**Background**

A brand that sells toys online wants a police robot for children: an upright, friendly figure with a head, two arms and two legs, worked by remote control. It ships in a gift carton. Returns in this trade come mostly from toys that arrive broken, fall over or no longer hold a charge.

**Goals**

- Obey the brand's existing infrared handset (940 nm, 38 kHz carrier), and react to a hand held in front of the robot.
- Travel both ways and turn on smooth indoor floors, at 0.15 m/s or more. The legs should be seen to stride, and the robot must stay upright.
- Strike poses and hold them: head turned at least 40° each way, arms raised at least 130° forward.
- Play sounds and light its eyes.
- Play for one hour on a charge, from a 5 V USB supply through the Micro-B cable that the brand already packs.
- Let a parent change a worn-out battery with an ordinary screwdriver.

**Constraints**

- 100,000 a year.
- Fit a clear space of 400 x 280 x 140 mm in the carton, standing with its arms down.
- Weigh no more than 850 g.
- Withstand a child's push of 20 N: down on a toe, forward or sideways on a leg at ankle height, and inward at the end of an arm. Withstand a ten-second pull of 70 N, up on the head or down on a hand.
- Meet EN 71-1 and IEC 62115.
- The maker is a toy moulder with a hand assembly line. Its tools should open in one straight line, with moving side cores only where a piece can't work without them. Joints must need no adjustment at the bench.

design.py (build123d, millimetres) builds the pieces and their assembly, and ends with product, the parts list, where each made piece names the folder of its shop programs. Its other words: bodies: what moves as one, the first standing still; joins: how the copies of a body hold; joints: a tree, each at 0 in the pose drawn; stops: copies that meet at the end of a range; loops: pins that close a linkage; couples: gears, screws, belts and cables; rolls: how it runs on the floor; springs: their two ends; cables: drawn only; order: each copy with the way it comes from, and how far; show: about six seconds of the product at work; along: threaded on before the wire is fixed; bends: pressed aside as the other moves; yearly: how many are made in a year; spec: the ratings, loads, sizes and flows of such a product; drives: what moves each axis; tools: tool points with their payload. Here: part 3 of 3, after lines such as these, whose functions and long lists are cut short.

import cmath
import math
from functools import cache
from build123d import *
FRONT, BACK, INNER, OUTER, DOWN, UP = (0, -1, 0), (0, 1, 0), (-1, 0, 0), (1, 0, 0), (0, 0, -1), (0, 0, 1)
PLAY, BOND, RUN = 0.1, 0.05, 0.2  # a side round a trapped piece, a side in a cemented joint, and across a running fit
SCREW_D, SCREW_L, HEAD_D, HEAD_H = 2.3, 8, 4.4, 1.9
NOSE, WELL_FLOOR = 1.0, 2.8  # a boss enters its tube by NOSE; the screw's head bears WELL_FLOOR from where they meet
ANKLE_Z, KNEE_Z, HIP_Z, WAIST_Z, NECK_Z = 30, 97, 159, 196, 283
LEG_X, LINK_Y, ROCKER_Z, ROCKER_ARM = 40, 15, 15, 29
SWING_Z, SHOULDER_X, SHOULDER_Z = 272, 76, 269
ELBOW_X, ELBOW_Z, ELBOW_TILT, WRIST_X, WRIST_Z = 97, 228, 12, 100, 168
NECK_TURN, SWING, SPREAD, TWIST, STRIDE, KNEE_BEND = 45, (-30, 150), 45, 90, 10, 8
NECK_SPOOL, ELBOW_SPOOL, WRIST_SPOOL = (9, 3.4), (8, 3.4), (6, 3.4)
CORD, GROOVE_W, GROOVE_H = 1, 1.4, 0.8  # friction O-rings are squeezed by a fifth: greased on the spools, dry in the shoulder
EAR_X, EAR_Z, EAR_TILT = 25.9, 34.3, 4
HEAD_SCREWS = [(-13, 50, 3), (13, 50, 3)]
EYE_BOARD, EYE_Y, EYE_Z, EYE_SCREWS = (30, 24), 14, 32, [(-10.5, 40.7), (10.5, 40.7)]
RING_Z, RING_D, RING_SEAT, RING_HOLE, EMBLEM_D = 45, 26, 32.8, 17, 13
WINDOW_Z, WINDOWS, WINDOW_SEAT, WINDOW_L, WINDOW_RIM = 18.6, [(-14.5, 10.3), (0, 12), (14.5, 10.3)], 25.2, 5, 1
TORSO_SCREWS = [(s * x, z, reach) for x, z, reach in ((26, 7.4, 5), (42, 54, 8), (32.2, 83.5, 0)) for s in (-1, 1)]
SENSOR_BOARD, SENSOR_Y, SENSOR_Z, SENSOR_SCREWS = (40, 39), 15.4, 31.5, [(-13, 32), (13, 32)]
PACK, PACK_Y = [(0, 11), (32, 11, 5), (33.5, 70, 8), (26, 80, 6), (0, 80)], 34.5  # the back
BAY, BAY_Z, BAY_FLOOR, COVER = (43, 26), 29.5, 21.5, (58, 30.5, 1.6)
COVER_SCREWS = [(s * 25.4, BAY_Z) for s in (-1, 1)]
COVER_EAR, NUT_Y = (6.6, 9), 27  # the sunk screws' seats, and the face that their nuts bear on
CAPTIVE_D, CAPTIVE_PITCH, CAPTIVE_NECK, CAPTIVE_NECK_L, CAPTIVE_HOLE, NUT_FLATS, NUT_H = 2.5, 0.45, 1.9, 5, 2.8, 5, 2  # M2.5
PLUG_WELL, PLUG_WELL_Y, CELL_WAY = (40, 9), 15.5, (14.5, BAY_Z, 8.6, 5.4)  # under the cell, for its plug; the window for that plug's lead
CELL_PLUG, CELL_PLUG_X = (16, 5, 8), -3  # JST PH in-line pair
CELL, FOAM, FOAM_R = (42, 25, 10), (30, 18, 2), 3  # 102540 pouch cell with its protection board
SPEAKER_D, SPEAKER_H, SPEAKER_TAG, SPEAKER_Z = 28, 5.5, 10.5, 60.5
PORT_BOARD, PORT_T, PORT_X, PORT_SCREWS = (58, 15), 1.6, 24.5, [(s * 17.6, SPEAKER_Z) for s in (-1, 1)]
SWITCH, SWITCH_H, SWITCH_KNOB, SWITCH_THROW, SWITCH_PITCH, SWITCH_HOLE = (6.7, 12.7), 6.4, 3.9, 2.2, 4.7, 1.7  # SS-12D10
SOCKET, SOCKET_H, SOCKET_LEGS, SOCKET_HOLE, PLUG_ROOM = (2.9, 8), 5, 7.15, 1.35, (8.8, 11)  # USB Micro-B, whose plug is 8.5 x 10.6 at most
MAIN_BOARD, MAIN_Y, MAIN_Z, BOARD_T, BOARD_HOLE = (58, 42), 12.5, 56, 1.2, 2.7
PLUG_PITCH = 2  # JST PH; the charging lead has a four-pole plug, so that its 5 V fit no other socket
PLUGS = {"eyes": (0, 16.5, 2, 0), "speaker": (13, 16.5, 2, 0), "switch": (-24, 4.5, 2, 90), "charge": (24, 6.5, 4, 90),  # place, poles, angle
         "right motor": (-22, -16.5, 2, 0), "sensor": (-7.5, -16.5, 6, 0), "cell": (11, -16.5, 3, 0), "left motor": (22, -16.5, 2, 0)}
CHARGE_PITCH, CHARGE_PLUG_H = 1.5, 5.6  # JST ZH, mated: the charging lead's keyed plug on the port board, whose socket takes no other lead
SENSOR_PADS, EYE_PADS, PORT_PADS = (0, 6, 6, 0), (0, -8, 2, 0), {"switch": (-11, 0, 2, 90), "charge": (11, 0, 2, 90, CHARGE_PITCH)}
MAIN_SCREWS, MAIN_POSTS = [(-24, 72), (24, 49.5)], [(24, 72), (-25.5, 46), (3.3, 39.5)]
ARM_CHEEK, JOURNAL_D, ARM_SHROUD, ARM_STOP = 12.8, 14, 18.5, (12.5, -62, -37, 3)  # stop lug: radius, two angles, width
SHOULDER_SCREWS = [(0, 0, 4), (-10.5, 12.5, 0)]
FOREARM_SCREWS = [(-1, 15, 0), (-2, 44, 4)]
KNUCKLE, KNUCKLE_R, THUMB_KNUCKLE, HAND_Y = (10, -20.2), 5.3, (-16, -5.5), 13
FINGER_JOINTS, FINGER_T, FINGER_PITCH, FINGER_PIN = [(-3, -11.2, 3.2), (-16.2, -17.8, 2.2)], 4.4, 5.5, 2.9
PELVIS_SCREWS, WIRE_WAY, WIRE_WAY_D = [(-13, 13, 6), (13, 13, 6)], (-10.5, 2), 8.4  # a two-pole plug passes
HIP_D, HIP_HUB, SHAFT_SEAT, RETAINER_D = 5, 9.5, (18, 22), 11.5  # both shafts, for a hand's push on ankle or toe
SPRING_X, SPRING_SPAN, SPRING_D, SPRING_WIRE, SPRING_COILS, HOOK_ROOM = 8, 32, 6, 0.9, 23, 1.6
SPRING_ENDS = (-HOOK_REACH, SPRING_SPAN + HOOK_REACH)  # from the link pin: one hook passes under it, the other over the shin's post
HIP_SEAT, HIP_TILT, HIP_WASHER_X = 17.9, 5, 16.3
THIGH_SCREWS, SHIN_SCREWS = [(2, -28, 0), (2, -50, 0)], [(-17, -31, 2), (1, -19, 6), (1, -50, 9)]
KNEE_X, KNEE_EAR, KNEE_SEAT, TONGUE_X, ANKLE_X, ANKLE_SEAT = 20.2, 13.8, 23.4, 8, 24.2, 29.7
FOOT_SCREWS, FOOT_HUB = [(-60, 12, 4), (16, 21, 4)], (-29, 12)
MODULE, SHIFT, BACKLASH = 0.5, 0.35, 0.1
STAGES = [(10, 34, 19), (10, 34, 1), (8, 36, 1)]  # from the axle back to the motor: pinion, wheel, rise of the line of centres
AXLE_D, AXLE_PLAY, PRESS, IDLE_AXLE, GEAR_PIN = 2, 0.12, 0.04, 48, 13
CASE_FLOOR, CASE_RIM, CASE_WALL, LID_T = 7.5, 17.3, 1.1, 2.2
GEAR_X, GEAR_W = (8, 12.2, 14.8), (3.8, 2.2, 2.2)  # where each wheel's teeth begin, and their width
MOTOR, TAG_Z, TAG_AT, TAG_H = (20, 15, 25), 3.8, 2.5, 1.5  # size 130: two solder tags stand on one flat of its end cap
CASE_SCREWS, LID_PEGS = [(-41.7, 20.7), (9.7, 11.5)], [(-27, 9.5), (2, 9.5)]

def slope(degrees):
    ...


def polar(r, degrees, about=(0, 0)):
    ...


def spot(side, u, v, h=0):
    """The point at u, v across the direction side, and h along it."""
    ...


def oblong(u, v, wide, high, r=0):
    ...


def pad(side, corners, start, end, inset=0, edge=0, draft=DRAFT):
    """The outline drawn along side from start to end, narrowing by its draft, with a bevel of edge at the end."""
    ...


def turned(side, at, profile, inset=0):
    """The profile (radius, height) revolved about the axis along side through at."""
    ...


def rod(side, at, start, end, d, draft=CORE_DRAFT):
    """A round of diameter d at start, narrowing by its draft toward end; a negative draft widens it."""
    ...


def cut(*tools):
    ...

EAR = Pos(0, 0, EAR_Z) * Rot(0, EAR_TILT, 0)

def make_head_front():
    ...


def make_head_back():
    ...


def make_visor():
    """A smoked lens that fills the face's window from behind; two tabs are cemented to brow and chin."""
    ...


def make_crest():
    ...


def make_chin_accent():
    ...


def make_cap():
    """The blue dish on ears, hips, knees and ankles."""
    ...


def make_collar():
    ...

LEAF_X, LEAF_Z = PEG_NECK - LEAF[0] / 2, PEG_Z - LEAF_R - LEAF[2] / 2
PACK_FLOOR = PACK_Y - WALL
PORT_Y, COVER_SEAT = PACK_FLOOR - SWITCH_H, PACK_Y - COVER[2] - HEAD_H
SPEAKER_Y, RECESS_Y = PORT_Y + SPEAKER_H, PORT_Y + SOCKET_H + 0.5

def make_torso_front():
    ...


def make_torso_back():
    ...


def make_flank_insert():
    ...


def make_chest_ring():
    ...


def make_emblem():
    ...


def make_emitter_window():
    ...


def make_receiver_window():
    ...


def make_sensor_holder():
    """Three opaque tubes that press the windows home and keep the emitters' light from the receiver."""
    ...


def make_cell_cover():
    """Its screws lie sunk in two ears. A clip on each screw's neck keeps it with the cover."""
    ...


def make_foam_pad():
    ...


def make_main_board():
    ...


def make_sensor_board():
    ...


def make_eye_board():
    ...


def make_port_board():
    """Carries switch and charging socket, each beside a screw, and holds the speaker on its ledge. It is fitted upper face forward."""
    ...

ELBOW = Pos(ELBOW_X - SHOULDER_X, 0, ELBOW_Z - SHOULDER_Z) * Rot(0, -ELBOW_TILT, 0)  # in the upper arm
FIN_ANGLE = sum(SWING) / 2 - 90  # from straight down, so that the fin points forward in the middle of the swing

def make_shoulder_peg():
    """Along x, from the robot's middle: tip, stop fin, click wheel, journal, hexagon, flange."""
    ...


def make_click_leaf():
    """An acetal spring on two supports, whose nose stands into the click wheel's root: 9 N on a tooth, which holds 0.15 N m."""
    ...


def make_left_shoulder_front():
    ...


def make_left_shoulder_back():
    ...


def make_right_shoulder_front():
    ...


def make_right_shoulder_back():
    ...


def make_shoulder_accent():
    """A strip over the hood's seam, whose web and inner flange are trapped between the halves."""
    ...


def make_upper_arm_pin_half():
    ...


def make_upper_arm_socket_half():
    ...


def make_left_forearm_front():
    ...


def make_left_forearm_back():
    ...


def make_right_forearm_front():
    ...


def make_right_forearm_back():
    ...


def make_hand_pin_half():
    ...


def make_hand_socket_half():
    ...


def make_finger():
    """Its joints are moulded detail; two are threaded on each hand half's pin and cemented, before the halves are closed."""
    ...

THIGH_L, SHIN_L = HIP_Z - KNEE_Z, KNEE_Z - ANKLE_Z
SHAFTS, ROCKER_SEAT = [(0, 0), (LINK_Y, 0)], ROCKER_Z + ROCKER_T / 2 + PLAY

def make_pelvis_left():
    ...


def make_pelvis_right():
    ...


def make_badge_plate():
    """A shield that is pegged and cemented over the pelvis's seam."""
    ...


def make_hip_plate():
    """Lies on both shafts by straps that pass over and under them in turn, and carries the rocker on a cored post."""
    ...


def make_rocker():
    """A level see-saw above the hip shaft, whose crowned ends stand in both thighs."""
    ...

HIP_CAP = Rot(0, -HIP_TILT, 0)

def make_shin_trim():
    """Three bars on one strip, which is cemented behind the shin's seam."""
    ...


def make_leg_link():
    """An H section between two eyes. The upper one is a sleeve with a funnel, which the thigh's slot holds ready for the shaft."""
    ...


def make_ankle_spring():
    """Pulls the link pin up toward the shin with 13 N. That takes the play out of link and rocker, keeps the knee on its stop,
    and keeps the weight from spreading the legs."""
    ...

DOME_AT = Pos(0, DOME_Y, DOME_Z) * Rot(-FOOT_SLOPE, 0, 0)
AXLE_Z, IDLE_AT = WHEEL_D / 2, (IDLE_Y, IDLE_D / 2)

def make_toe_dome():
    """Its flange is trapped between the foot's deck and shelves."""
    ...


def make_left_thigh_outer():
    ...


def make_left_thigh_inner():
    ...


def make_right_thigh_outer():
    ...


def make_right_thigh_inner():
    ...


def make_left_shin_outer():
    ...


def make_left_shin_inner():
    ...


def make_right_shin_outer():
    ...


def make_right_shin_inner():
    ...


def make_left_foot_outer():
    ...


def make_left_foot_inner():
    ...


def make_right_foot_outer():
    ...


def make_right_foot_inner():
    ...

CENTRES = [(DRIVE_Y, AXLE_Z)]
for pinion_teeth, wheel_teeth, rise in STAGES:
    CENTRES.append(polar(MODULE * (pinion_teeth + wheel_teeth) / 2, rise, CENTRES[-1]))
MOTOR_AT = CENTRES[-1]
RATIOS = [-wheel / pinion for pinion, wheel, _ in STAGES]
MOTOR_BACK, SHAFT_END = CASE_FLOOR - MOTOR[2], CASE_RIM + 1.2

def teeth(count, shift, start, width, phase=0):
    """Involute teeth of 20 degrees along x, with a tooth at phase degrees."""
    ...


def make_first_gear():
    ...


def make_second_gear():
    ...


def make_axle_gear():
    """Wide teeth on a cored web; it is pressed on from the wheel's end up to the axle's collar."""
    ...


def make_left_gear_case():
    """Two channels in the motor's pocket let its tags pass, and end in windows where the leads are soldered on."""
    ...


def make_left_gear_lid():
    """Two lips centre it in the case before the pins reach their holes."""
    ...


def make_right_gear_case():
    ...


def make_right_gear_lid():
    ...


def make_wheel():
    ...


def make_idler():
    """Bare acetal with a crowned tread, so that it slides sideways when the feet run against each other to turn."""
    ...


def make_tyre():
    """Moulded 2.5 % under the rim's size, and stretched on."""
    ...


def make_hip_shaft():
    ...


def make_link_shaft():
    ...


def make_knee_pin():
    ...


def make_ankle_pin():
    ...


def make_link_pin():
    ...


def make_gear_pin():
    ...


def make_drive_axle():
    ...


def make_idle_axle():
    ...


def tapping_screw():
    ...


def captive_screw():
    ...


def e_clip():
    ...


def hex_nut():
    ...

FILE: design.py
def ring(outer, inner, thick):
    with BuildPart() as washer:
        with BuildSketch():
            Circle(outer / 2)
            Circle(inner / 2, mode=Mode.SUBTRACT)
        extrude(amount=thick)
    return washer.part


def o_ring(inner):
    with BuildPart() as rubber:
        Torus((inner + CORD) / 2, CORD / 2)
    return rubber.part


def push_on_washer():
    with BuildPart() as washer:
        r, prongs = RETAINER_D / 2, HIP_D / 2 - 0.06
        add(turned(UP, (0, 0), [(r, 0), (r, 0.25), (4.1, 0.25), (prongs, 1.3), (prongs, 1), (4, 0)]))
    return washer.part


def motor_can():
    """Size 130, along x from its front face, with the solder tags on the forward flat of its end cap."""
    with BuildPart() as can:
        with BuildSketch(Plane.YZ):
            Circle(MOTOR[0] / 2)
            Rectangle(MOTOR[1], MOTOR[0], mode=Mode.INTERSECT)
        extrude(amount=-MOTOR[2])
        add([rod(OUTER, (0, 0), 0, 1.6, 6, 0), rod(INNER, (0, 0), MOTOR[2], MOTOR[2] + 2, 10, 0)])
        add([pad(FRONT, oblong(TAG_AT - MOTOR[2], s * TAG_Z, 2, 1.4), MOTOR[1] / 2, MOTOR[1] / 2 + TAG_H, draft=0) for s in (-1, 1)])
        cut(rod(OUTER, (0, 0), 2, -MOTOR[2], AXLE_D + 0.06, 0))
    return can.part


def motor_shaft():
    with BuildPart() as shaft:
        add(rod(OUTER, (0, 0), GEAR_X[2] + GEAR_W[2] - CASE_FLOOR, 0.1 - MOTOR[2], AXLE_D, 0))
    return shaft.part


def motor_pinion():
    """A flat ram presses it on until it is flush with the shaft's end."""
    with BuildPart() as pinion:
        add(teeth(STAGES[2][0], SHIFT, GEAR_X[2] - 1.8, GEAR_W[2] + 1.8, STAGES[2][2] + 180))
        cut(rod(OUTER, (0, 0), 0, 20, AXLE_D - PRESS, 0))
    return pinion.part


def pouch_cell():
    with BuildPart() as cell:
        Box(CELL[0], CELL[2], CELL[1])
        fillet(cell.edges().filter_by(Axis.X), 2)
    return cell.part


def cell_plug():
    """The cell's plug in the socket of the main board's flying lead; both lift out through the hatch."""
    with BuildPart() as plug:
        Box(*CELL_PLUG)
        chamfer(plug.edges().filter_by(Axis.X), 0.5)
    return plug.part


def speaker():
    r = SPEAKER_D / 2
    with BuildPart() as unit:
        add(turned(FRONT, (0, 0), [(0, 1.2), (r - 1.5, 0.6), (r - 1.5, 0), (r, 0), (r, 2.2), (7.5, 3), (7.5, SPEAKER_H), (0, SPEAKER_H)]))
        add([pad(FRONT, oblong(x, SPEAKER_TAG, 2, 2.4), 2, 3.4, draft=0) for x in (-2, 2)])
    return unit.part


def switch_body():
    with BuildPart() as body:
        add([pad(FRONT, oblong(0, 0, *SWITCH), 0, SWITCH_H, draft=0),
             *(pad(FRONT, oblong(0, k * SWITCH_PITCH, 0.8, 1.3), SWITCH_H, SWITCH_H + 4, draft=0) for k in (-1, 0, 1))])
        cut(pad(FRONT, oblong(0, 0, SWITCH_KNOB + 0.1, SWITCH_KNOB + SWITCH_THROW), -1, 2, draft=0))
    return body.part


def switch_knob():
    with BuildPart() as knob:
        add(pad(BACK, oblong(0, 0, SWITCH_KNOB, SWITCH_KNOB), -1.95, 5, edge=0.4, draft=0))
    return knob.part


def usb_socket():
    """Upright USB Micro-B receptacle for a board: mouth 6.9 x 1.85."""
    with BuildPart() as socket:
        add([pad(BACK, oblong(0, 0, *SOCKET, 0.6), 0, SOCKET_H, draft=0),
             *(pad(FRONT, oblong(0, s * SOCKET_LEGS / 2, 1.1, 0.3), 0, PORT_T + 0.6, draft=0) for s in (-1, 1))])
        cut(pad(BACK, oblong(0, 0, 1.85, 6.9, 0.4), SOCKET_H - 3.5, SOCKET_H + 1, draft=0).cut(pad(BACK, oblong(0.3, 0, 0.6, 5), 0, SOCKET_H - 0.8, draft=0)))
    return socket.part


# ================================================================ Where everything stands
SIDES = {"left": 1, "right": -1}
HEAD_AT, TORSO_AT, PELVIS_AT = (Pos(0, 0, z) for z in (NECK_Z, WAIST_Z, HIP_Z))
SHOULDER_AT, WRIST_AT, HIP_AT, KNEE_AT, FOOT_AT = ({s: Pos(s * x, 0, z) for s in SIDES.values()} for x, z in (
    (SHOULDER_X, SHOULDER_Z), (WRIST_X, WRIST_Z), (LEG_X, HIP_Z), (LEG_X, KNEE_Z), (LEG_X, 0)))
TURN = {1: Rot(0, 0, 0), -1: Rot(0, 0, 180)}  # a piece that both sides share
OUT = {1: OUTER, -1: INNER}
ALONG_X = Rot(0, 90, 0)
WASHER_T = 0.5


def facing(side, at, h):
    """A place whose z points along side."""
    return Location(Plane(spot(side, *at, h), x_dir=BACK if side[0] else OUTER, z_dir=side))


def screw_heads(frame, side, places, h=WELL_FLOOR, s=1):
    return [frame * facing(side, (u if side[0] else s * u, v), h - sum(reach)) for u, v, *reach in places]

SCREW_PLACES = {
    "head": screw_heads(HEAD_AT, BACK, HEAD_SCREWS), "eye board": screw_heads(HEAD_AT, BACK, EYE_SCREWS, BOARD_T - EYE_Y),
    "torso": screw_heads(TORSO_AT, BACK, TORSO_SCREWS), "sensor board": screw_heads(TORSO_AT, BACK, SENSOR_SCREWS, BOARD_T - SENSOR_Y),
    "main board": screw_heads(TORSO_AT, FRONT, MAIN_SCREWS, -MAIN_Y), "port board": screw_heads(TORSO_AT, FRONT, PORT_SCREWS, PORT_T - PORT_Y),
    "pelvis": screw_heads(PELVIS_AT, INNER, PELVIS_SCREWS), "rocker": screw_heads(PELVIS_AT, UP, [(0, 0)], ROCKER_SEAT + WASHER_T)}
for name, s in SIDES.items():
    SCREW_PLACES |= {
        f"{name} shoulder": screw_heads(SHOULDER_AT[s], BACK, SHOULDER_SCREWS, s=s), f"{name} forearm": screw_heads(WRIST_AT[s], BACK, FOREARM_SCREWS, s=s),
        f"{name} thigh": screw_heads(HIP_AT[s], OUT[-s], THIGH_SCREWS), f"{name} shin": screw_heads(KNEE_AT[s], OUT[-s], SHIN_SCREWS),
        f"{name} foot": screw_heads(FOOT_AT[s], OUT[-s], FOOT_SCREWS), f"{name} gear lid": screw_heads(FOOT_AT[s], OUT[s], CASE_SCREWS, CASE_RIM + LID_T)}
CAPS = [HEAD_AT * TURN[s] * EAR * Pos(EAR_X - 0.3, 0, 0) * ALONG_X for s in SIDES.values()] + [
    place * ALONG_X for s in SIDES.values() for place in (
        HIP_AT[s] * TURN[s] * HIP_CAP * Pos(HIP_SEAT, 0, 0), KNEE_AT[s] * TURN[s] * Pos(KNEE_SEAT, 0, 0), KNEE_AT[s] * TURN[s] * Pos(ANKLE_SEAT, 0, -SHIN_L))]


def on_shaft(s, k):
    """The place of a wheel on the k-th shaft of a foot's drive; the right drive is the left one's mirror image."""
    rise = STAGES[min(k, 2)][2]
    return FOOT_AT[s] * Pos(0, *CENTRES[k]) * (Rot(0, 0, 0) if s > 0 else Rot(rise, 0, 0) * Rot(0, 180, 0) * Rot(-rise, 0, 0))


if __name__ == "__main__":
    both_sides = SIDES.values()
    cap, finger, wheel, tyre, idler, screw = make_cap(), make_finger(), make_wheel(), make_tyre(), make_idler(), tapping_screw()
    flank, emitter_window, spindle, leaf, accent = make_flank_insert(), make_emitter_window(), make_shoulder_peg(), make_click_leaf(), make_shoulder_accent()
    arm_pins, arm_sockets, hand_pins, hand_sockets = make_upper_arm_pin_half(), make_upper_arm_socket_half(), make_hand_pin_half(), make_hand_socket_half()
    trim, link, dome = make_shin_trim(), make_leg_link(), make_toe_dome()
    first_gear, second_gear, axle_gear = make_first_gear(), make_second_gear(), make_axle_gear()
    knee_pin, ankle_pin, link_pin = make_knee_pin(), make_ankle_pin(), make_link_pin()
    gear_pin, drive_axle, idle_axle = make_gear_pin(), make_drive_axle(), make_idle_axle()
    shoulder_ring, elbow_ring, wrist_ring = o_ring(JOURNAL_D), o_ring(2 * ELBOW_SPOOL[0]), o_ring(2 * WRIST_SPOOL[0])
    spring, cover_screw, clip, nut = make_ankle_spring(), captive_screw(), e_clip(), hex_nut()
    motor_places = [FOOT_AT[s] * Pos(s * CASE_FLOOR, *MOTOR_AT) * Rot(0, 90 - 90 * s, 0) for s in both_sides]
    can, shaft, pinion, retainer = motor_can(), motor_shaft(), motor_pinion(), push_on_washer()
    wheel_places, idler_places = ([FOOT_AT[s] * Pos(0, *at) for s in both_sides] for at in (CENTRES[0], IDLE_AT))
    assembly = Compound(children=[
        TORSO_AT * make_torso_front(),  # Torso front-1
        TORSO_AT * make_torso_back(),  # Torso back-1
        *[TORSO_AT * TURN[s] * flank for s in both_sides],  # Flank insert
        HEAD_AT * make_collar(),  # Collar-1
        TORSO_AT * facing(FRONT, (0, RING_Z), RING_SEAT) * make_chest_ring(),  # Chest ring-1
        TORSO_AT * facing(FRONT, (0, RING_Z), RING_SEAT) * make_emblem(),  # Emblem-1
        *[TORSO_AT * facing(FRONT, (x, WINDOW_Z), WINDOW_SEAT) * emitter_window for x, _ in WINDOWS[::2]],  # Emitter window
        TORSO_AT * facing(FRONT, (0, WINDOW_Z), WINDOW_SEAT) * make_receiver_window(),  # Receiver window-1
        TORSO_AT * Pos(0, -SENSOR_Y, WINDOW_Z) * make_sensor_holder(),  # Sensor holder-1
        TORSO_AT * facing(FRONT, (0, SENSOR_Z), SENSOR_Y - BOARD_T) * make_sensor_board(),  # Sensor board-1
        TORSO_AT * facing(FRONT, (0, MAIN_Z), -MAIN_Y - BOARD_T) * make_main_board(),  # Main board-1
        TORSO_AT * Pos(0, SPEAKER_Y, SPEAKER_Z) * speaker(),  # Speaker-1
        TORSO_AT * facing(FRONT, (0, SPEAKER_Z), -PORT_Y) * make_port_board(),  # Port board-1
        TORSO_AT * Pos(-PORT_X, PACK_FLOOR, SPEAKER_Z) * switch_body(),  # Switch-1
        TORSO_AT * Pos(-PORT_X, PACK_FLOOR, SPEAKER_Z + SWITCH_THROW / 2) * switch_knob(),  # Switch knob-1
        TORSO_AT * Pos(PORT_X, PORT_Y, SPEAKER_Z) * usb_socket(),  # Charging socket-1
        TORSO_AT * Pos(0, BAY_FLOOR + CELL[2] / 2, BAY_Z) * pouch_cell(),  # Cell-1
        TORSO_AT * Pos(CELL_PLUG_X, PLUG_WELL_Y + CELL_PLUG[1] / 2, BAY_Z) * cell_plug(),  # Cell plug-1
        TORSO_AT * facing(FRONT, (0, BAY_Z), COVER[2] - PACK_Y) * make_foam_pad(),  # Foam pad-1
        TORSO_AT * Pos(0, PACK_Y - COVER[2], BAY_Z) * make_cell_cover(),  # Cell cover-1
        *[place * cover_screw for place in screw_heads(TORSO_AT, BACK, COVER_SCREWS, PACK_Y - HEAD_H)],  # Cover screw
        *[TORSO_AT * facing(FRONT, at, -COVER_SEAT) * Rot(0, 0, -90) * clip for at in COVER_SCREWS],  # Cover clip
        *[TORSO_AT * facing(FRONT, at, -NUT_Y) * Rot(0, 0, 30) * nut for at in COVER_SCREWS],  # Cover nut
        HEAD_AT * make_head_front(),  # Head front-1
        HEAD_AT * make_head_back(),  # Head back-1
        HEAD_AT * make_visor(),  # Visor-1
        HEAD_AT * make_crest(),  # Crest-1
        HEAD_AT * make_chin_accent(),  # Chin accent-1
        HEAD_AT * facing(FRONT, (0, EYE_Z), EYE_Y - BOARD_T) * make_eye_board(),  # Eye board-1
        HEAD_AT * Pos(0, 0, -NECK_SPOOL[1] / 2) * o_ring(2 * NECK_SPOOL[0]),  # Neck O-ring-1
        *[place * cap for place in CAPS],  # Cap
        *[Pos(0, 0, SWING_Z) * TURN[s] * Rot((1 - s) * -FIN_ANGLE, 0, 0) * spindle for s in both_sides],  # Shoulder peg
        *[TORSO_AT * Pos(s * LEAF_X, 0, LEAF_Z) * TURN[s] * leaf for s in both_sides],  # Click leaf
        SHOULDER_AT[1] * make_left_shoulder_front(),  # Left shoulder front-1
        SHOULDER_AT[1] * make_left_shoulder_back(),  # Left shoulder back-1
        SHOULDER_AT[-1] * make_right_shoulder_front(),  # Right shoulder front-1
        SHOULDER_AT[-1] * make_right_shoulder_back(),  # Right shoulder back-1
        *[SHOULDER_AT[s] * TURN[s] * accent for s in both_sides],  # Shoulder accent
        *[SHOULDER_AT[s] * facing(side, (0, 0), ARM_CHEEK + GROOVE_H / 2) * shoulder_ring for s in both_sides for side in (FRONT, BACK)],  # Shoulder O-ring
        *[SHOULDER_AT[s] * TURN[s] * arm_pins for s in both_sides],  # Upper arm pin half
        *[SHOULDER_AT[s] * TURN[s] * arm_sockets for s in both_sides],  # Upper arm socket half
        *[SHOULDER_AT[s] * TURN[s] * ELBOW * Pos(0, 0, -ELBOW_SPOOL[1] / 2) * elbow_ring for s in both_sides],  # Elbow O-ring
        WRIST_AT[1] * make_left_forearm_front(),  # Left forearm front-1
        WRIST_AT[1] * make_left_forearm_back(),  # Left forearm back-1
        WRIST_AT[-1] * make_right_forearm_front(),  # Right forearm front-1
        WRIST_AT[-1] * make_right_forearm_back(),  # Right forearm back-1
        *[WRIST_AT[s] * Pos(0, 0, WRIST_SPOOL[1] / 2) * wrist_ring for s in both_sides],  # Wrist O-ring
        *[WRIST_AT[s] * TURN[s] * hand_pins for s in both_sides],  # Hand pin half
        *[WRIST_AT[s] * TURN[s] * hand_sockets for s in both_sides],  # Hand socket half
        *[WRIST_AT[s] * TURN[s] * Pos(KNUCKLE[0], (k - 1.5) * FINGER_PITCH, KNUCKLE[1]) * finger for s in both_sides for k in range(4)],  # Finger
        PELVIS_AT * make_pelvis_left(),  # Pelvis left-1
        PELVIS_AT * make_pelvis_right(),  # Pelvis right-1
        PELVIS_AT * make_badge_plate(),  # Badge plate-1
        PELVIS_AT * make_hip_plate(),  # Hip plate-1
        PELVIS_AT * Pos(0, 0, ROCKER_Z) * make_rocker(),  # Rocker-1
        PELVIS_AT * Pos(0, 0, ROCKER_SEAT) * ring(7, 3.2, WASHER_T),  # Washer-1
        PELVIS_AT * ALONG_X * make_hip_shaft(),  # Hip shaft-1
        PELVIS_AT * Pos(0, LINK_Y, 0) * ALONG_X * make_link_shaft(),  # Link shaft-1
        *[HIP_AT[s] * facing(OUT[s], (0, 0), HIP_WASHER_X + PLAY) * retainer for s in both_sides],  # Push-on washer
        HIP_AT[1] * make_left_thigh_outer(),  # Left thigh outer-1
        HIP_AT[1] * make_left_thigh_inner(),  # Left thigh inner-1
        HIP_AT[-1] * make_right_thigh_outer(),  # Right thigh outer-1
        HIP_AT[-1] * make_right_thigh_inner(),  # Right thigh inner-1
        KNEE_AT[1] * make_left_shin_outer(),  # Left shin outer-1
        KNEE_AT[1] * make_left_shin_inner(),  # Left shin inner-1
        KNEE_AT[-1] * make_right_shin_outer(),  # Right shin outer-1
        KNEE_AT[-1] * make_right_shin_inner(),  # Right shin inner-1
        *[KNEE_AT[s] * trim for s in both_sides],  # Shin trim
        *[HIP_AT[s] * Pos(0, LINK_Y, 0) * TURN[s] * link for s in both_sides],  # Leg link
        *[KNEE_AT[s] * ALONG_X * knee_pin for s in both_sides],  # Knee pin
        *[FOOT_AT[s] * Pos(s * SPRING_X, LINK_Y, ANKLE_Z + SPRING_ENDS[0]) * Rot(0, 0, 90 * s) * spring for s in both_sides],  # Ankle spring
        *[FOOT_AT[s] * Pos(0, 0, ANKLE_Z) * ALONG_X * ankle_pin for s in both_sides],  # Ankle pin
        *[FOOT_AT[s] * Pos(0, LINK_Y, ANKLE_Z) * ALONG_X * link_pin for s in both_sides],  # Link pin
        FOOT_AT[1] * make_left_foot_outer(),  # Left foot outer-1
        FOOT_AT[1] * make_left_foot_inner(),  # Left foot inner-1
        FOOT_AT[-1] * make_right_foot_outer(),  # Right foot outer-1
        FOOT_AT[-1] * make_right_foot_inner(),  # Right foot inner-1
        *[FOOT_AT[s] * DOME_AT * dome for s in both_sides],  # Toe dome
        FOOT_AT[1] * make_left_gear_case(),  # Left gear case-1
        FOOT_AT[1] * make_left_gear_lid(),  # Left gear lid-1
        FOOT_AT[-1] * make_right_gear_case(),  # Right gear case-1
        FOOT_AT[-1] * make_right_gear_lid(),  # Right gear lid-1
        *[place * can for place in motor_places],  # Motor
        *[place * shaft for place in motor_places],  # Motor shaft
        *[on_shaft(s, 3) * pinion for s in both_sides],  # Pinion
        *[on_shaft(s, 2) * first_gear for s in both_sides],  # First gear
        *[on_shaft(s, 1) * second_gear for s in both_sides],  # Second gear
        *[on_shaft(s, 0) * axle_gear for s in both_sides],  # Axle gear
        *[on_shaft(s, k) * Pos(SHAFT_END - GEAR_PIN / 2, 0, 0) * ALONG_X * gear_pin for s in both_sides for k in (1, 2)],  # Gear pin
        *[on_shaft(s, 0) * ALONG_X * drive_axle for s in both_sides],  # Drive axle
        *[place * ALONG_X * idle_axle for place in idler_places],  # Idle axle
        *[place * idler for place in idler_places],  # Idler
        *[place * wheel for place in wheel_places],  # Wheel
        *[place * tyre for place in wheel_places],  # Tyre
        *[place * screw for places in SCREW_PLACES.values() for place in places],  # Screw
    ])

WHITE, BLUE, GREY, BLACK = "#f4f4f6 plastic", "#1c3fa0 plastic", "#97999b plastic", "black plastic"
LIMBS = [f"{name} {piece}" for name in ("Left", "Right") for piece in (
    "shoulder front", "shoulder back", "forearm front", "forearm back", "thigh outer", "thigh inner", "shin outer", "shin inner", "foot outer", "foot inner")]
MADE = [  # material, finish, pieces
    ("ABS", WHITE, ["Head front", "Head back", "Torso front", "Torso back", "Cell cover", "Pelvis left", "Pelvis right", "Hip plate", *LIMBS]),
    ("ABS", BLUE, ["Crest", "Chin accent", "Cap", "Collar", "Flank insert", "Shoulder accent", "Shin trim"]),
    ("ABS", GREY, ["Upper arm pin half", "Upper arm socket half", "Hand pin half", "Hand socket half", "Finger", "Badge plate"]),
    ("ABS", BLACK, ["Chest ring", "Sensor holder"]),
    ("PC", "#15130f plastic", ["Visor", "Emitter window", "Receiver window"]),  # smoked: passes the eyes' light and infrared
    ("PC", "#2456c8 plastic", ["Emblem"]),
    ("PC", "#e9e9ee plastic", ["Toe dome"]),  # milky
    ("acetal (POM)", "#f0eee4 plastic", ["Shoulder peg", "Click leaf", "Rocker", "Leg link", "Wheel", "Idler", "First gear", "Axle gear",
                                         "Left gear case", "Left gear lid", "Right gear case", "Right gear lid"]),
    ("PA6", "#e6dfc8 plastic", ["Second gear"]),
    ("TPE", "black rubber", ["Tyre"]),
    ("foam", "dark grey foam", ["Foam pad"]),
    ("FR4", "green", ["Main board", "Sensor board", "Eye board", "Port board"]),
    ("spring steel", "steel", ["Ankle spring"]),
    ("cold-heading steel C10C", "nickel", ["Hip shaft", "Link shaft", "Knee pin", "Ankle pin", "Link pin", "Gear pin", "Drive axle", "Idle axle"]),
]
MOTOR_NAME, SWITCH_NAME = "brushed DC motor size 130, 3.7 V 1.2 W, 9000 rpm", "slide switch SS-12D10, SPDT, 3 A"
PIECES = {name: {"folder": name.lower().replace(" ", "_"), "material": material, "finish": finish} for material, finish, names in MADE for name in names} | {
    "Screw": {"bought": f"TAPPING {SCREW_D}x{SCREW_L}"},
    "Washer": {"bought": "ISO7089 M3"},
    "Cover screw": {"bought": f"captive pan-head screw M{CAPTIVE_D} x {SCREW_L} with a necked shank", "material": "cold-heading steel C10C", "finish": "nickel",
                    "threads": [{"male": True, "d": CAPTIVE_D, "pitch": CAPTIVE_PITCH, "from": [0, 0, -CAPTIVE_NECK_L], "to": [0, 0, -SCREW_L]}]},
    "Cover clip": {"bought": f"DIN6799 {CAPTIVE_NECK}"},
    "Cover nut": {"bought": f"ISO4032 M{CAPTIVE_D}"},
    **{f"{joint} O-ring": {"bought": f"ORING {inner}x{CORD}"} for joint, inner in (
        ("Neck", 2 * NECK_SPOOL[0]), ("Shoulder", JOURNAL_D), ("Elbow", 2 * ELBOW_SPOOL[0]), ("Wrist", 2 * WRIST_SPOOL[0]))},
    "Push-on washer": {"bought": f"push-on retaining washer for a {HIP_D} mm shaft", "material": "spring steel", "finish": "blackened steel", "flexible": True},
    "Motor": {"bought": MOTOR_NAME, "finish": "zinc steel", "grams": 16},
    "Motor shaft": {"bought": MOTOR_NAME, "finish": "steel", "grams": 0.9},
    "Pinion": {"bought": "motor pinion, 8 teeth, module 0.5, bore 1.96", "material": "PA6", "finish": "#e6dfc8 plastic"},
    "Cell": {"bought": "lithium polymer cell 102540, 3.7 V 1000 mAh, with protection circuit, thermistor and plug", "finish": "#2f6fd0 plastic", "grams": 21},
    "Cell plug": {"bought": "JST PH in-line socket and plug, 3 poles, 2 A", "finish": "#f0eee4 plastic", "grams": 0.5},
    "Speaker": {"bought": "speaker 28 mm, 8 ohm 0.5 W", "finish": "zinc steel", "grams": 6},
    "Switch": {"bought": SWITCH_NAME, "finish": "nickel", "grams": 1.4},
    "Switch knob": {"bought": SWITCH_NAME, "finish": BLACK, "grams": 0.1},
    "Charging socket": {"bought": "USB Micro-B socket, upright, through-hole, 5 V 1 A", "finish": "nickel", "grams": 0.5},
}
PIECES["Click leaf"]["flexible"] = True

# ---- What moves as one, what is joined, and the axes
NUMBERS = iter(range(1, 99))
SCREWS = {name: [f"Screw-{next(NUMBERS)}" for _ in places] for name, places in SCREW_PLACES.items()}
HEAD_COPIES = ["Head front-1", "Head back-1", "Visor-1", "Crest-1", "Chin accent-1", "Eye board-1", "Cap-1", "Cap-2", "Neck O-ring-1",
               *SCREWS["head"], *SCREWS["eye board"]]
BODIES = {"trunk": ["Torso front-1"], "head": HEAD_COPIES, "rocker": ["Rocker-1"], "switch": ["Switch knob-1"]}
JOINS = [[trim, "Head front-1", "glue"] for trim in ("Visor-1", "Crest-1", "Chin accent-1", "Cap-1", "Cap-2")] + [
    ["Chest ring-1", "Torso front-1", "glue"], ["Emblem-1", "Chest ring-1", "glue"], ["Collar-1", "Torso back-1", "glue"],
    ["Badge plate-1", "Pelvis left-1", "glue"], ["Foam pad-1", "Cell cover-1", "glue"]]  # solvent cement, but the foam is self-adhesive
JOINS += [[part, "Port board-1", "solder"] for part in ("Switch-1", "Charging socket-1")] + [[f"Cover nut-{n}", "Torso back-1", "press"] for n in (1, 2)] + [
    [shaft, shell, "press"] for shaft in ("Hip shaft-1", "Link shaft-1") for shell in ("Pelvis left-1", "Pelvis right-1")]
STRAIGHT = {"left knee": 0, "right knee": 0}
JOINTS, STOPS, LOOPS, SPRINGS, COUPLES, DRIVES, WHEELS, ARMS, LEGS = ([] for _ in range(9))


def hinge(name, on, moves, at, axis, **more):
    JOINTS.append({"name": name, "type": "hinge", "on": on, "moves": moves, "at": [round(v, 3) for v in at], "axis": list(axis), **more})


def stops(joint, angles, *between):
    STOPS.extend({"joint": joint, "at": angle, "between": list(pair)} for angle, pair in zip(angles, between * len(angles)))


def put(copies, way=None, travel=40):
    return {"put": [copies] if isinstance(copies, str) else copies} | ({"from": list(way), "travel": travel} if way else {})


def stretched_on(copy):
    """An O-ring is stretched over its spool's flange and let go on the neck; it stays whole"""
    return {"put": [copy], "in_place": "opened"}


def group(name, *steps):
    return {"group": name, "steps": list(steps)}


hinge("neck", "trunk", "head", (0, 0, NECK_Z), UP, range=[-NECK_TURN, NECK_TURN], holds_by=["Neck O-ring-1", "Torso front-1"])
stops("neck", (-NECK_TURN, NECK_TURN), ("Head front-1", "Torso front-1"), ("Head back-1", "Torso back-1"))
hinge("rocker", "trunk", "rocker", (0, 0, HIP_Z + ROCKER_Z), UP)
JOINTS.append({"name": "power", "type": "slide", "on": "trunk", "moves": "switch", "at": [-PORT_X, PACK_FLOOR, WAIST_Z + SPEAKER_Z], "axis": list(DOWN),
               "range": [0, SWITCH_THROW], "holds_by": ["Switch knob-1", "Switch-1"]})
stops("power", (0, SWITCH_THROW), ("Switch knob-1", "Switch-1"))

for n, (side, s) in enumerate(SIDES.items(), 1):
    own, shared = lambda piece: f"{side.capitalize()} {piece}-1", lambda piece: f"{piece}-{n}"
    outward, inward = OUT[s], OUT[-s]
    pins_face, sockets_face = (FRONT, BACK)[::s]
    arm, hand = ([shared(f"{limb} {kind} half") for kind in ("pin", "socket")] for limb in ("Upper arm", "Hand"))
    fingers = [f"Finger-{4 * n - k}" for k in (3, 2, 1, 0)]
    hip_cap, knee_cap, ankle_cap = (f"Cap-{3 * n + k}" for k in range(3))
    gear_pins, shoulder_rings = ([f"{piece}-{2 * n - 1}", f"{piece}-{2 * n}"] for piece in ("Gear pin", "Shoulder O-ring"))
    BODIES |= {f"{side} {body}": copies for body, copies in {
        "shoulder": [own("shoulder front"), own("shoulder back"), shared("Shoulder peg"), shared("Shoulder accent"), *shoulder_rings, *SCREWS[f"{side} shoulder"]],
        "upper arm": [*arm, shared("Elbow O-ring")],
        "forearm": [own("forearm front"), own("forearm back"), *SCREWS[f"{side} forearm"]],
        "hand": [*hand, *fingers, shared("Wrist O-ring")],
        "thigh": [own("thigh outer"), own("thigh inner"), hip_cap, *SCREWS[f"{side} thigh"]],
        "shin": [own("shin outer"), own("shin inner"), shared("Shin trim"), shared("Knee pin"), shared("Ankle pin"), knee_cap, ankle_cap, *SCREWS[f"{side} shin"]],
        "foot": [own("foot outer"), own("foot inner"), own("gear case"), own("gear lid"), shared("Toe dome"), shared("Motor"), shared("Link pin"), *gear_pins,
                 shared("Idle axle"), *SCREWS[f"{side} foot"], *SCREWS[f"{side} gear lid"]],
        "link": [shared("Leg link")],
        "wheel": [shared("Wheel"), shared("Tyre"), shared("Drive axle"), shared("Axle gear")],
        "idler": [shared("Idler")],
        "second gear": [shared("Second gear")],
        "first gear": [shared("First gear")],
        "rotor": [shared("Motor shaft"), shared("Pinion")]}.items()}
    JOINS += [[*pair, "glue"] for pair in (
        arm, hand, (fingers[0], hand[0]), fingers[:2], fingers[2:], (fingers[3], hand[1]), (shared("Flank insert"), "Torso front-1"), (hip_cap, own("thigh outer")),
        (knee_cap, own("shin outer")), (ankle_cap, own("shin outer")), (shared("Shin trim"), own("shin outer")))]
    JOINS += [[*pair, "press"] for pair in (
        (shared("Pinion"), shared("Motor shaft")), (shared("Link pin"), own("foot outer")),
        # These are pressed on rolled knurls, which are drawn smooth
        (shared("Axle gear"), shared("Drive axle")), (shared("Wheel"), shared("Drive axle")), *((pin, own("gear case")) for pin in gear_pins),
        (shared("Tyre"), shared("Wheel")))]  # the tyre is stretched on and keyed by its bead
    JOINS.append([shared("Push-on washer"), "Hip shaft-1", "clamp"])

    # The arm is posed by hand: a click holds the swing, two O-rings the spread, and an O-ring on each spool the twist.
    hinge(f"{side} swing", "trunk", f"{side} shoulder", (s * SHOULDER_X, 0, SWING_Z), INNER, range=list(SWING),
          holds_by=[shared("Click leaf"), shared("Shoulder peg")])
    hinge(f"{side} spread", f"{side} shoulder", f"{side} upper arm", (s * SHOULDER_X, 0, SHOULDER_Z), (0, -s, 0), range=[0, SPREAD],
          holds_by=[shoulder_rings[0], arm[s < 0]])
    hinge(f"{side} elbow", f"{side} upper arm", f"{side} forearm", (s * ELBOW_X, 0, ELBOW_Z), (-s * slope(ELBOW_TILT), 0, 1), range=[-TWIST, TWIST],
          holds_by=[shared("Elbow O-ring"), own("forearm front")])
    hinge(f"{side} wrist", f"{side} forearm", f"{side} hand", (s * WRIST_X, 0, WRIST_Z), UP, range=[-TWIST, TWIST],
          holds_by=[shared("Wrist O-ring"), own("forearm front")])
    stops(f"{side} swing", SWING, (shared("Shoulder peg"), "Torso back-1"))
    stops(f"{side} spread", (0, SPREAD), (arm[s < 0], own("shoulder front")))
    stops(f"{side} elbow", (-TWIST, TWIST), (arm[1], own("forearm " + ("back", "front")[s < 0])), (arm[0], own("forearm " + ("front", "back")[s < 0])))
    stops(f"{side} wrist", (-TWIST, TWIST), (hand[0], own("forearm " + ("front", "back")[s < 0])), (hand[1], own("forearm " + ("back", "front")[s < 0])))

    # The leg and its link are a parallelogram that keeps the foot flat; the rocker sends one leg back as the other goes forward.
    # The ankle springs pull both legs forward against the rocker, so they hold the legs level until a foot's wheel opens the stride.
    # They also straighten the knee, which only gives under a hand; the ankle's stop keeps the shin off the dome when it does.
    x = s * LEG_X
    hinge(f"{side} hip", "trunk", f"{side} thigh", (x, 0, HIP_Z), INNER, range=[-STRIDE, STRIDE], holds_by="load", after=STRAIGHT)
    hinge(f"{side} knee", f"{side} thigh", f"{side} shin", (x, 0, KNEE_Z), OUTER, range=[0, KNEE_BEND],
          after={"left hip": 0, **{knee: 0 for knee in STRAIGHT if side not in knee}})
    hinge(f"{side} ankle", f"{side} shin", f"{side} foot", (x, 0, ANKLE_Z), OUTER, range=[-STRIDE, STRIDE])
    hinge(f"{side} link", "trunk", f"{side} link", (x, LINK_Y, HIP_Z), INNER)
    stops(f"{side} hip", (-STRIDE, STRIDE), (own("thigh inner"), shared("Leg link")))
    stops(f"{side} knee", (0, KNEE_BEND), (own("shin outer"), own("thigh outer")))
    stops(f"{side} ankle", (-STRIDE,), (own("shin outer"), own("foot outer")))
    LOOPS += [{"between": [f"{side} link", f"{side} foot"], "at": [x, LINK_Y, ANKLE_Z], "axis": list(OUTER)},
              {"type": "slot", "between": [f"{side} thigh", "rocker"], "at": [s * ROCKER_ARM, 0, HIP_Z + ROCKER_Z],
               "axis": list(OUTER), "along": [-s * ROCKER_Z, 0, ROCKER_ARM]}]
    SPRINGS.append({"copy": shared("Ankle spring"), "from": [f"{side} foot", [x + s * SPRING_X, LINK_Y, ANKLE_Z + SPRING_ENDS[0]]],
                    "to": [f"{side} shin", [x + s * SPRING_X, LINK_Y, ANKLE_Z + SPRING_ENDS[1]]]})

    # Each foot drives its front wheel through three spur stages, 52 to 1. The driver's current limit sets the peak torque, a fifth of what
    # the last stage's teeth bear, and a standing motor is left open, so that a pushed robot rolls.
    train = [("wheel", "Axle gear"), ("second gear", "Second gear"), ("first gear", "First gear"), ("rotor", "Pinion")]
    for (body, _), centre in zip([*train, ("idler", None)], [*CENTRES, IDLE_AT]):
        hinge(f"{side} {body}", f"{side} foot", f"{side} {body}", (x, *centre), OUTER)
    COUPLES += [{"follows": f"{side} {fast}", "drive": f"{side} {slow}", "ratio": ratio, "between": [shared(small), shared(large)]}
                for (slow, large), (fast, small), ratio in zip(train, train[1:], RATIOS)]
    DRIVES.append({"joint": f"{side} wheel", "by": [shared("Motor"), shared("Motor shaft")], "rated": 0.02, "peak": 0.045, "speed": 960, "brake": False})
    WHEELS += [[f"{side} wheel", shared("Tyre")], [f"{side} idler", shared("Idler")]]

    ARMS.append(group(
        f"{side} arm",
        put(own("forearm front")),
        group(f"{side} hand", put(hand[0]), *(put(finger, sockets_face) for finger in fingers[:2]),
              group(f"{side} hand half", put(hand[1]), *(put(finger, pins_face) for finger in fingers[:1:-1])), put(f"@{side} hand half", sockets_face),
              stretched_on(shared("Wrist O-ring"))), put(f"@{side} hand", BACK),
        group(f"{side} upper arm", put(arm[0]), put(arm[1], sockets_face), stretched_on(shared("Elbow O-ring"))), put(f"@{side} upper arm", BACK),
        put(own("forearm back"), BACK), put(SCREWS[f"{side} forearm"], BACK),
        group(f"{side} shoulder front", put(own("shoulder front")), put(shoulder_rings[0], BACK)), put(f"@{side} shoulder front", FRONT),
        put(shared("Shoulder peg"), BACK), put(shared("Shoulder accent"), BACK),
        group(f"{side} shoulder back", put(own("shoulder back")), put(shoulder_rings[1], FRONT)), put(f"@{side} shoulder back", BACK),
        put(SCREWS[f"{side} shoulder"], BACK)))
    LEGS.append(group(
        f"{side} leg",
        put(own("gear case")), put(gear_pins, outward),
        group(f"{side} motor", put([shared("Motor"), shared("Motor shaft")]), put(shared("Pinion"), outward)), put(f"@{side} motor", outward),
        group(f"{side} axle", put(shared("Drive axle")), put(shared("Axle gear"), inward)), put(f"@{side} axle", outward),
        put(shared("Second gear"), outward), put(shared("First gear"), outward), put(own("gear lid"), outward), put(SCREWS[f"{side} gear lid"], outward),
        group(f"{side} wheel", put(shared("Wheel")), put(shared("Tyre"), inward)), put(f"@{side} wheel", inward),
        put(shared("Toe dome"), UP), put(own("foot outer"), outward, 60),
        put(shared("Idle axle"), inward, 60), put(shared("Idler"), inward), put(shared("Link pin"), inward, 60), put(shared("Ankle spring"), inward),
        put(shared("Leg link"), inward), put(own("foot inner"), inward, 60), put(SCREWS[f"{side} foot"], inward),
        put(shared("Ankle pin"), inward, 70),
        put(own("thigh outer"), outward), put(own("thigh inner"), inward), put(SCREWS[f"{side} thigh"], inward), put(shared("Knee pin"), inward, 60),
        put(own("shin outer"), outward), put(shared("Shin trim"), inward), put(own("shin inner"), inward),
        put(SCREWS[f"{side} shin"], inward), put([knee_cap, ankle_cap], outward)))

tilted = lambda s, degrees: (s, 0, slope(degrees))
ORDER = [
    put("Torso front-1"), put("Chest ring-1", FRONT), put("Emblem-1", BACK), put(["Emitter window-1", "Emitter window-2", "Receiver window-1"], BACK),
    put("Sensor holder-1", BACK), put("Sensor board-1", BACK), put(SCREWS["sensor board"], BACK),
    group("head", put("Head front-1"), put("Visor-1", BACK), put(["Crest-1", "Chin accent-1"], FRONT), put("Eye board-1", BACK), put(SCREWS["eye board"], BACK),
          put("Head back-1", BACK), put(SCREWS["head"], BACK), stretched_on("Neck O-ring-1"),
          *(put(f"Cap-{n}", tilted(s, -EAR_TILT)) for n, s in enumerate(SIDES.values(), 1))),
    *ARMS, *LEGS,
    # Each leg's plug is passed through its pelvis half while that lies open. A leg goes on with its sole held flat, which sets the link's sleeve.
    group("legs", put("Pelvis left-1"),
          group("hip plate", put("Hip plate-1"), put("Rocker-1", UP), put("Washer-1", UP), put(SCREWS["rocker"], UP)), put("@hip plate", INNER, 70),
          put("Pelvis right-1", INNER, 60), put(SCREWS["pelvis"], INNER), put("Badge plate-1", FRONT), put(["Hip shaft-1", "Link shaft-1"], OUTER, 130),
          *(step for n, (side, s) in enumerate(SIDES.items(), 1) for step in (
              put(f"@{side} leg", OUT[s], 60), put(f"Push-on washer-{n}", OUT[s]), put(f"Cap-{3 * n}", tilted(s, HIP_TILT))))),
    put(["Click leaf-1", "Click leaf-2"], BACK), *(put(f"@{name}", BACK, 80) for name in ("head", "left arm", "right arm", "legs")),
    # The charging lead is plugged into the port board before the main board covers it.
    group("back", put("Torso back-1"), put(["Speaker-1", "Cover nut-1", "Cover nut-2"], FRONT),
          group("port board", put("Port board-1"), put(["Switch-1", "Switch knob-1"], BACK), put("Charging socket-1", BACK)), put("@port board", FRONT),
          put(SCREWS["port board"], FRONT), put("Main board-1", FRONT), put(SCREWS["main board"], FRONT), put("Collar-1", UP), put("Cell plug-1", BACK),
          put("Cell-1", BACK),
          group("cover", put("Cell cover-1"), put(["Cover screw-1", "Cover screw-2"], BACK), put(["Cover clip-1", "Cover clip-2"], UP), put("Foam pad-1", FRONT)),
          put("@cover", BACK)),
    # The leads of sensor board, head and legs are long enough to be plugged in while the back is held 60 away; their loops fold into the chest.
    put("@back", BACK, 60), put(SCREWS["torso"], BACK),
    *({"put": [f"Flank insert-{n}"], "path": [[s * 14, 0, 0], [0, -60, 0]]} for n, s in enumerate(SIDES.values(), 1))]


# ---- Harness: 26 AWG leads, each with a keyed plug on the main board
# A bead of hot-melt beside each solder joint takes the lead's pull; beads and plug housings aren't drawn
def poles(x, y, count, angle, pitch=PLUG_PITCH):
    """Where the pins of a plug stand on its board, from the first."""
    return [polar((k - (count - 1) / 2) * pitch, angle, (x, y)) for k in range(count)]

def harness(plug, colours, way, pitch, ends, face=FRONT):
    """Leads side by side from a plug on that face of the main board along the way, each to an end of its own."""
    leads, start = [], MAIN_Y + BOARD_T / 2 + face[1] * (BOARD_T / 2 + 0.5)
    for k, ((x, z), colour, end) in enumerate(zip(poles(*PLUGS[plug]), colours, ends)):
        aside = Vector(pitch) * (k - (len(colours) - 1) / 2)
        points = [("trunk", Vector(x, start, WAIST_Z + MAIN_Z + z)), *((body, Vector(p) + aside) for body, p in way),
                  *((body, Vector(p)) for body, p in end)]
        runs = [(b - a).normalized() for (_, a), (_, b) in zip(points, points[1:])]
        headings = [Vector(face), *((a + b).normalized() for a, b in zip(runs, runs[1:])), runs[-1]]
        leads.append({"d": 1, "finish": f"{colour} plastic",
                      "through": [[body, [round(v, 2) for v in p], [round(v, 2) for v in h]] for (body, p), h in zip(points, headings)]})
    return leads


def on(body, *points, origin=(0, 0, 0), s=1):
    return [(body, Vector(origin) + Vector(s * x, y, z)) for x, y, z in points]


CHEST, PAIR, MOTOR_PAIR = (0, 0, WAIST_Z), ("red", "black"), ("white", "black")
CELL_POLES, CELL_PLUG_Y = ("red", "black", "white"), PLUG_WELL_Y + CELL_PLUG[1] / 2
CABLES = [
    *harness("eyes", PAIR, on("trunk", (-1.5, 3, 72.5), (-8, -0.5, 72.5), (-25, -0.5, 72.5), (-30.5, -5.5, 73), (-25, -10.5, 73.5), (-10, -8.5, 74), (-2, -3, 77.5),
                              (0, 0, 83), origin=CHEST) + on("head", (0, 0, 9), (0, -2.5, 20), origin=(0, 0, NECK_Z)), (0.9, -0.7, -0.9),
             [on("head", (x, 4 - EYE_Y, EYE_Z + z), (x, BOARD_T - EYE_Y, EYE_Z + z), origin=(0, 0, NECK_Z)) for x, z in poles(*EYE_PADS)]),
    *harness("sensor", ("red", "black", "white", "yellow", "green", "blue"),
             on("trunk", (-7.5, 5.5, 38.5), (-7, 2.5, 33), (-4, 5, 16), (-3, 0, 11), (-2, -5, 16), (0, -2.5, 60), (0, -7.5, 65), (0, -12.5, 60),
                (0, -9.5, 44), origin=CHEST),
             (2, 0, 0), [on("trunk", (x, 2.6 - SENSOR_Y, SENSOR_Z + z + 0.6), (x, BOARD_T - SENSOR_Y, SENSOR_Z + z), origin=CHEST) for x, z in poles(*SENSOR_PADS)]),
    *harness("speaker", PAIR, on("trunk", (13, 5.5, 73.3), (13, 3.8, 77.5), (13, 8.5, 81), (9, 19.5, 77.5), origin=CHEST), (1.4, 0, 0),
             [on("trunk", (x, SPEAKER_Y - 3.4, SPEAKER_Z + SPEAKER_TAG), origin=CHEST) for x in (-2, 2)]),
    *harness("cell", CELL_POLES,
             on("trunk", (11, 5.5, 38.5), (11.5, 3, 33), (12.5, 2, 17), (13, 6, 12), (13.5, 10, 17), (14, 7.1, 25), (14.5, 11.5, BAY_Z), origin=CHEST),
             (2, 0, 0), [on("trunk", (14 + k, PLUG_WELL_Y + 0.4, BAY_Z + 0.7 * k), (CELL_PLUG_X + CELL_PLUG[0] / 2, CELL_PLUG_Y, BAY_Z + k), origin=CHEST)
                         for k in (-2, 0, 2)])]
CABLES += [{"d": 1, "finish": f"{colour} plastic", "through": [
    ["trunk", [CELL_PLUG_X - CELL_PLUG[0] / 2, CELL_PLUG_Y, WAIST_Z + BAY_Z + k], list(INNER)], ["trunk", [-17, BAY_FLOOR, WAIST_Z + BAY_Z + k], list(BACK)]]}
    for colour, k in zip(CELL_POLES, (-2, 0, 2))]  # the cell's own lead
for plug, s, bend, heights in (("switch", -1, (15.5, 18.3), [0]), ("charge", 1, (15, 15.9), [CHARGE_PLUG_H, 0])):
    CABLES += harness(plug, PAIR, on("trunk", *((x, y, SPEAKER_Z) for x, y in ((25, 6), (30, 4.5), (33.5, 10.5), (28.5, 17), bend)), origin=CHEST, s=s),
                      (0, 0, 2), [on("trunk", *((x, PORT_Y - PORT_T - h, SPEAKER_Z + z) for h in heights), origin=CHEST) for x, z in poles(*PORT_PADS[plug])])
for side, s in SIDES.items():
    foot, (y, z), (way_y, way_z) = (s * LEG_X, 0, 0), MOTOR_AT, WIRE_WAY
    way = [*on("trunk", (22, 4, 41), (21, -1, 47), (21, -4, 58), (26.5, -5, 64), (32, -5, 58), (31, -4, 34), (24, -4, 19), (13, -5, 7), (9, -5, 0),
               origin=CHEST, s=s),
           *on("trunk", (8, -9, 27), (8, -18.8, 19), (9, -19, 10), (13, -13.5, 6.5), (20, way_y, way_z + 1), origin=(0, 0, HIP_Z), s=s),
           *on(f"{side} thigh", (29, way_y, HIP_Z + way_z), (38, -10, 156), (43, -9, 143), (40, -7.5, 105), (40, -7.5, 91), s=s),
           *on(f"{side} shin", (40, -7.5, 82), (45, -8, 62), (40, -6, 44), s=s),
           *on(f"{side} foot", (0, -6, 35), (-1.5, -8, 29.3), (-5, -13.5, 24), origin=foot, s=s)]
    tag_x, tag_y = MOTOR_BACK + TAG_AT, y - MOTOR[1] / 2 - TAG_H
    ends = [[(tag_x + 2.5, tag_y - 5, z + k * TAG_Z + 1), (tag_x, tag_y, z + k * TAG_Z)] for k in (s, -s)]
    CABLES += harness(f"{side} motor", MOTOR_PAIR, way, (1.1, -1.1 * s, 0.5 * s), [on(f"{side} foot", *end, origin=foot, s=s) for end in ends])

STEP = round((THIGH_L + SHIN_L) * math.sin(math.radians(STRIDE)), 1)
SHOW = [
    (1.2, {"left hip": 0, "neck": 35, "right swing": 135, "right spread": 15, "right wrist": 80, "left swing": -20, "left spread": 40, "left elbow": 60}),
    # The walk, forward and back: the slower foot keeps three quarters of the other's speed, so the body rolls 7 steps as the legs open by one
    (1.4, {"roll": 7 * STEP, "left hip": STRIDE}),
    (1.4, {"roll": 14 * STEP, "left hip": 0}),
    (1.4, {"roll": 7 * STEP, "left hip": -STRIDE}),
    (1.4, {"roll": 0, "left hip": 0}),
    # The glide
    (1, {"roll": 110, "left hip": 0}),
    (1, {"roll": 0, "left hip": 0}),
    (0.9, {"left hip": 0, "neck": 0, "right swing": 0, "right spread": 0, "right wrist": 0, "left swing": 0, "left spread": 0, "left elbow": 0})]

product = {
    "name": "Remote-controlled police toy robot",
    "yearly": 100000,
    "pieces": PIECES,
    "bodies": BODIES,
    "joins": JOINS,
    "joints": JOINTS,
    "stops": STOPS,
    "loops": LOOPS,
    "springs": SPRINGS,
    "couples": COUPLES,
    "bends": [[f"Click leaf-{n}", f"Shoulder peg-{n}"] for n in (1, 2)],
    "drives": DRIVES,
    # The hands hold nothing.
    "tools": [{"on": f"Finger-{4 * n}", "at": [s * (WRIST_X - 18), 0, WRIST_Z - 38], "payload_kg": 0} for n, s in enumerate(SIDES.values(), 1)],
    "rolls": {"along": list(FRONT), "wheels": WHEELS},
    # Rails. BAT: the cell, 3.7 V, 1.7 A at most, through a resettable fuse and the slide switch to VSW, which stays over 2.8 V with the cell at 3.5 V.
    # +3V0: regulator on VSW, 250 mA. VBUS: 5 V from the USB socket to the charger, which gives the cell 0.28 A and watches its thermistor.
    # Left and right motor (0.3 A running): a DRV8833 on VSW, with dead time and thermal cut-out, a pair down each leg. It limits each motor to 0.6 A
    # (1.2 W) at start, reversal and stall; the controller reads both currents and switches a stalled motor off. At rest the bridges are open.
    # There are no brakes or encoders, and the controller times each move. In the walk it keeps the slower foot at three quarters of full speed.
    # The controller's program, the stored sounds and the hand-held remote aren't part of this design
    # Infrared emitters and receiver, emblem light: controller pins on +3V0, six leads to the sensor board. Eyes: a transistor on VSW, a pair up the neck.
    # Speaker: class D amplifier on VSW, one pair. The slide switch is the stop: it cuts drives and logic alike.
    "cables": CABLES,
    "order": ORDER,
    "show": [{"light": True, "move": STRAIGHT | move, "seconds": seconds} for seconds, move in SHOW],
    "spec": {"grams": 740, "size": [247, None, 350], "volts": 3.7, "watts": 3.1, "run_hours": 1,
             # A child's push on a toe, forward and sideways on a leg and at the end of an arm, and the toy safety test's ten-second pull on head and hand.
             "loads": [{"on": "Toe dome-1", "newtons": 20, "way": list(DOWN)}, {"on": "Left shin outer-1", "newtons": 20, "way": list(FRONT)},
                       {"on": "Left shin outer-1", "newtons": 20, "way": list(INNER)}, {"on": "Hand pin half-1", "newtons": 20, "way": list(INNER)},
                       {"on": "Head front-1", "newtons": 70, "way": list(UP)}, {"on": "Hand pin half-1", "newtons": 70, "way": list(DOWN)}]},
}
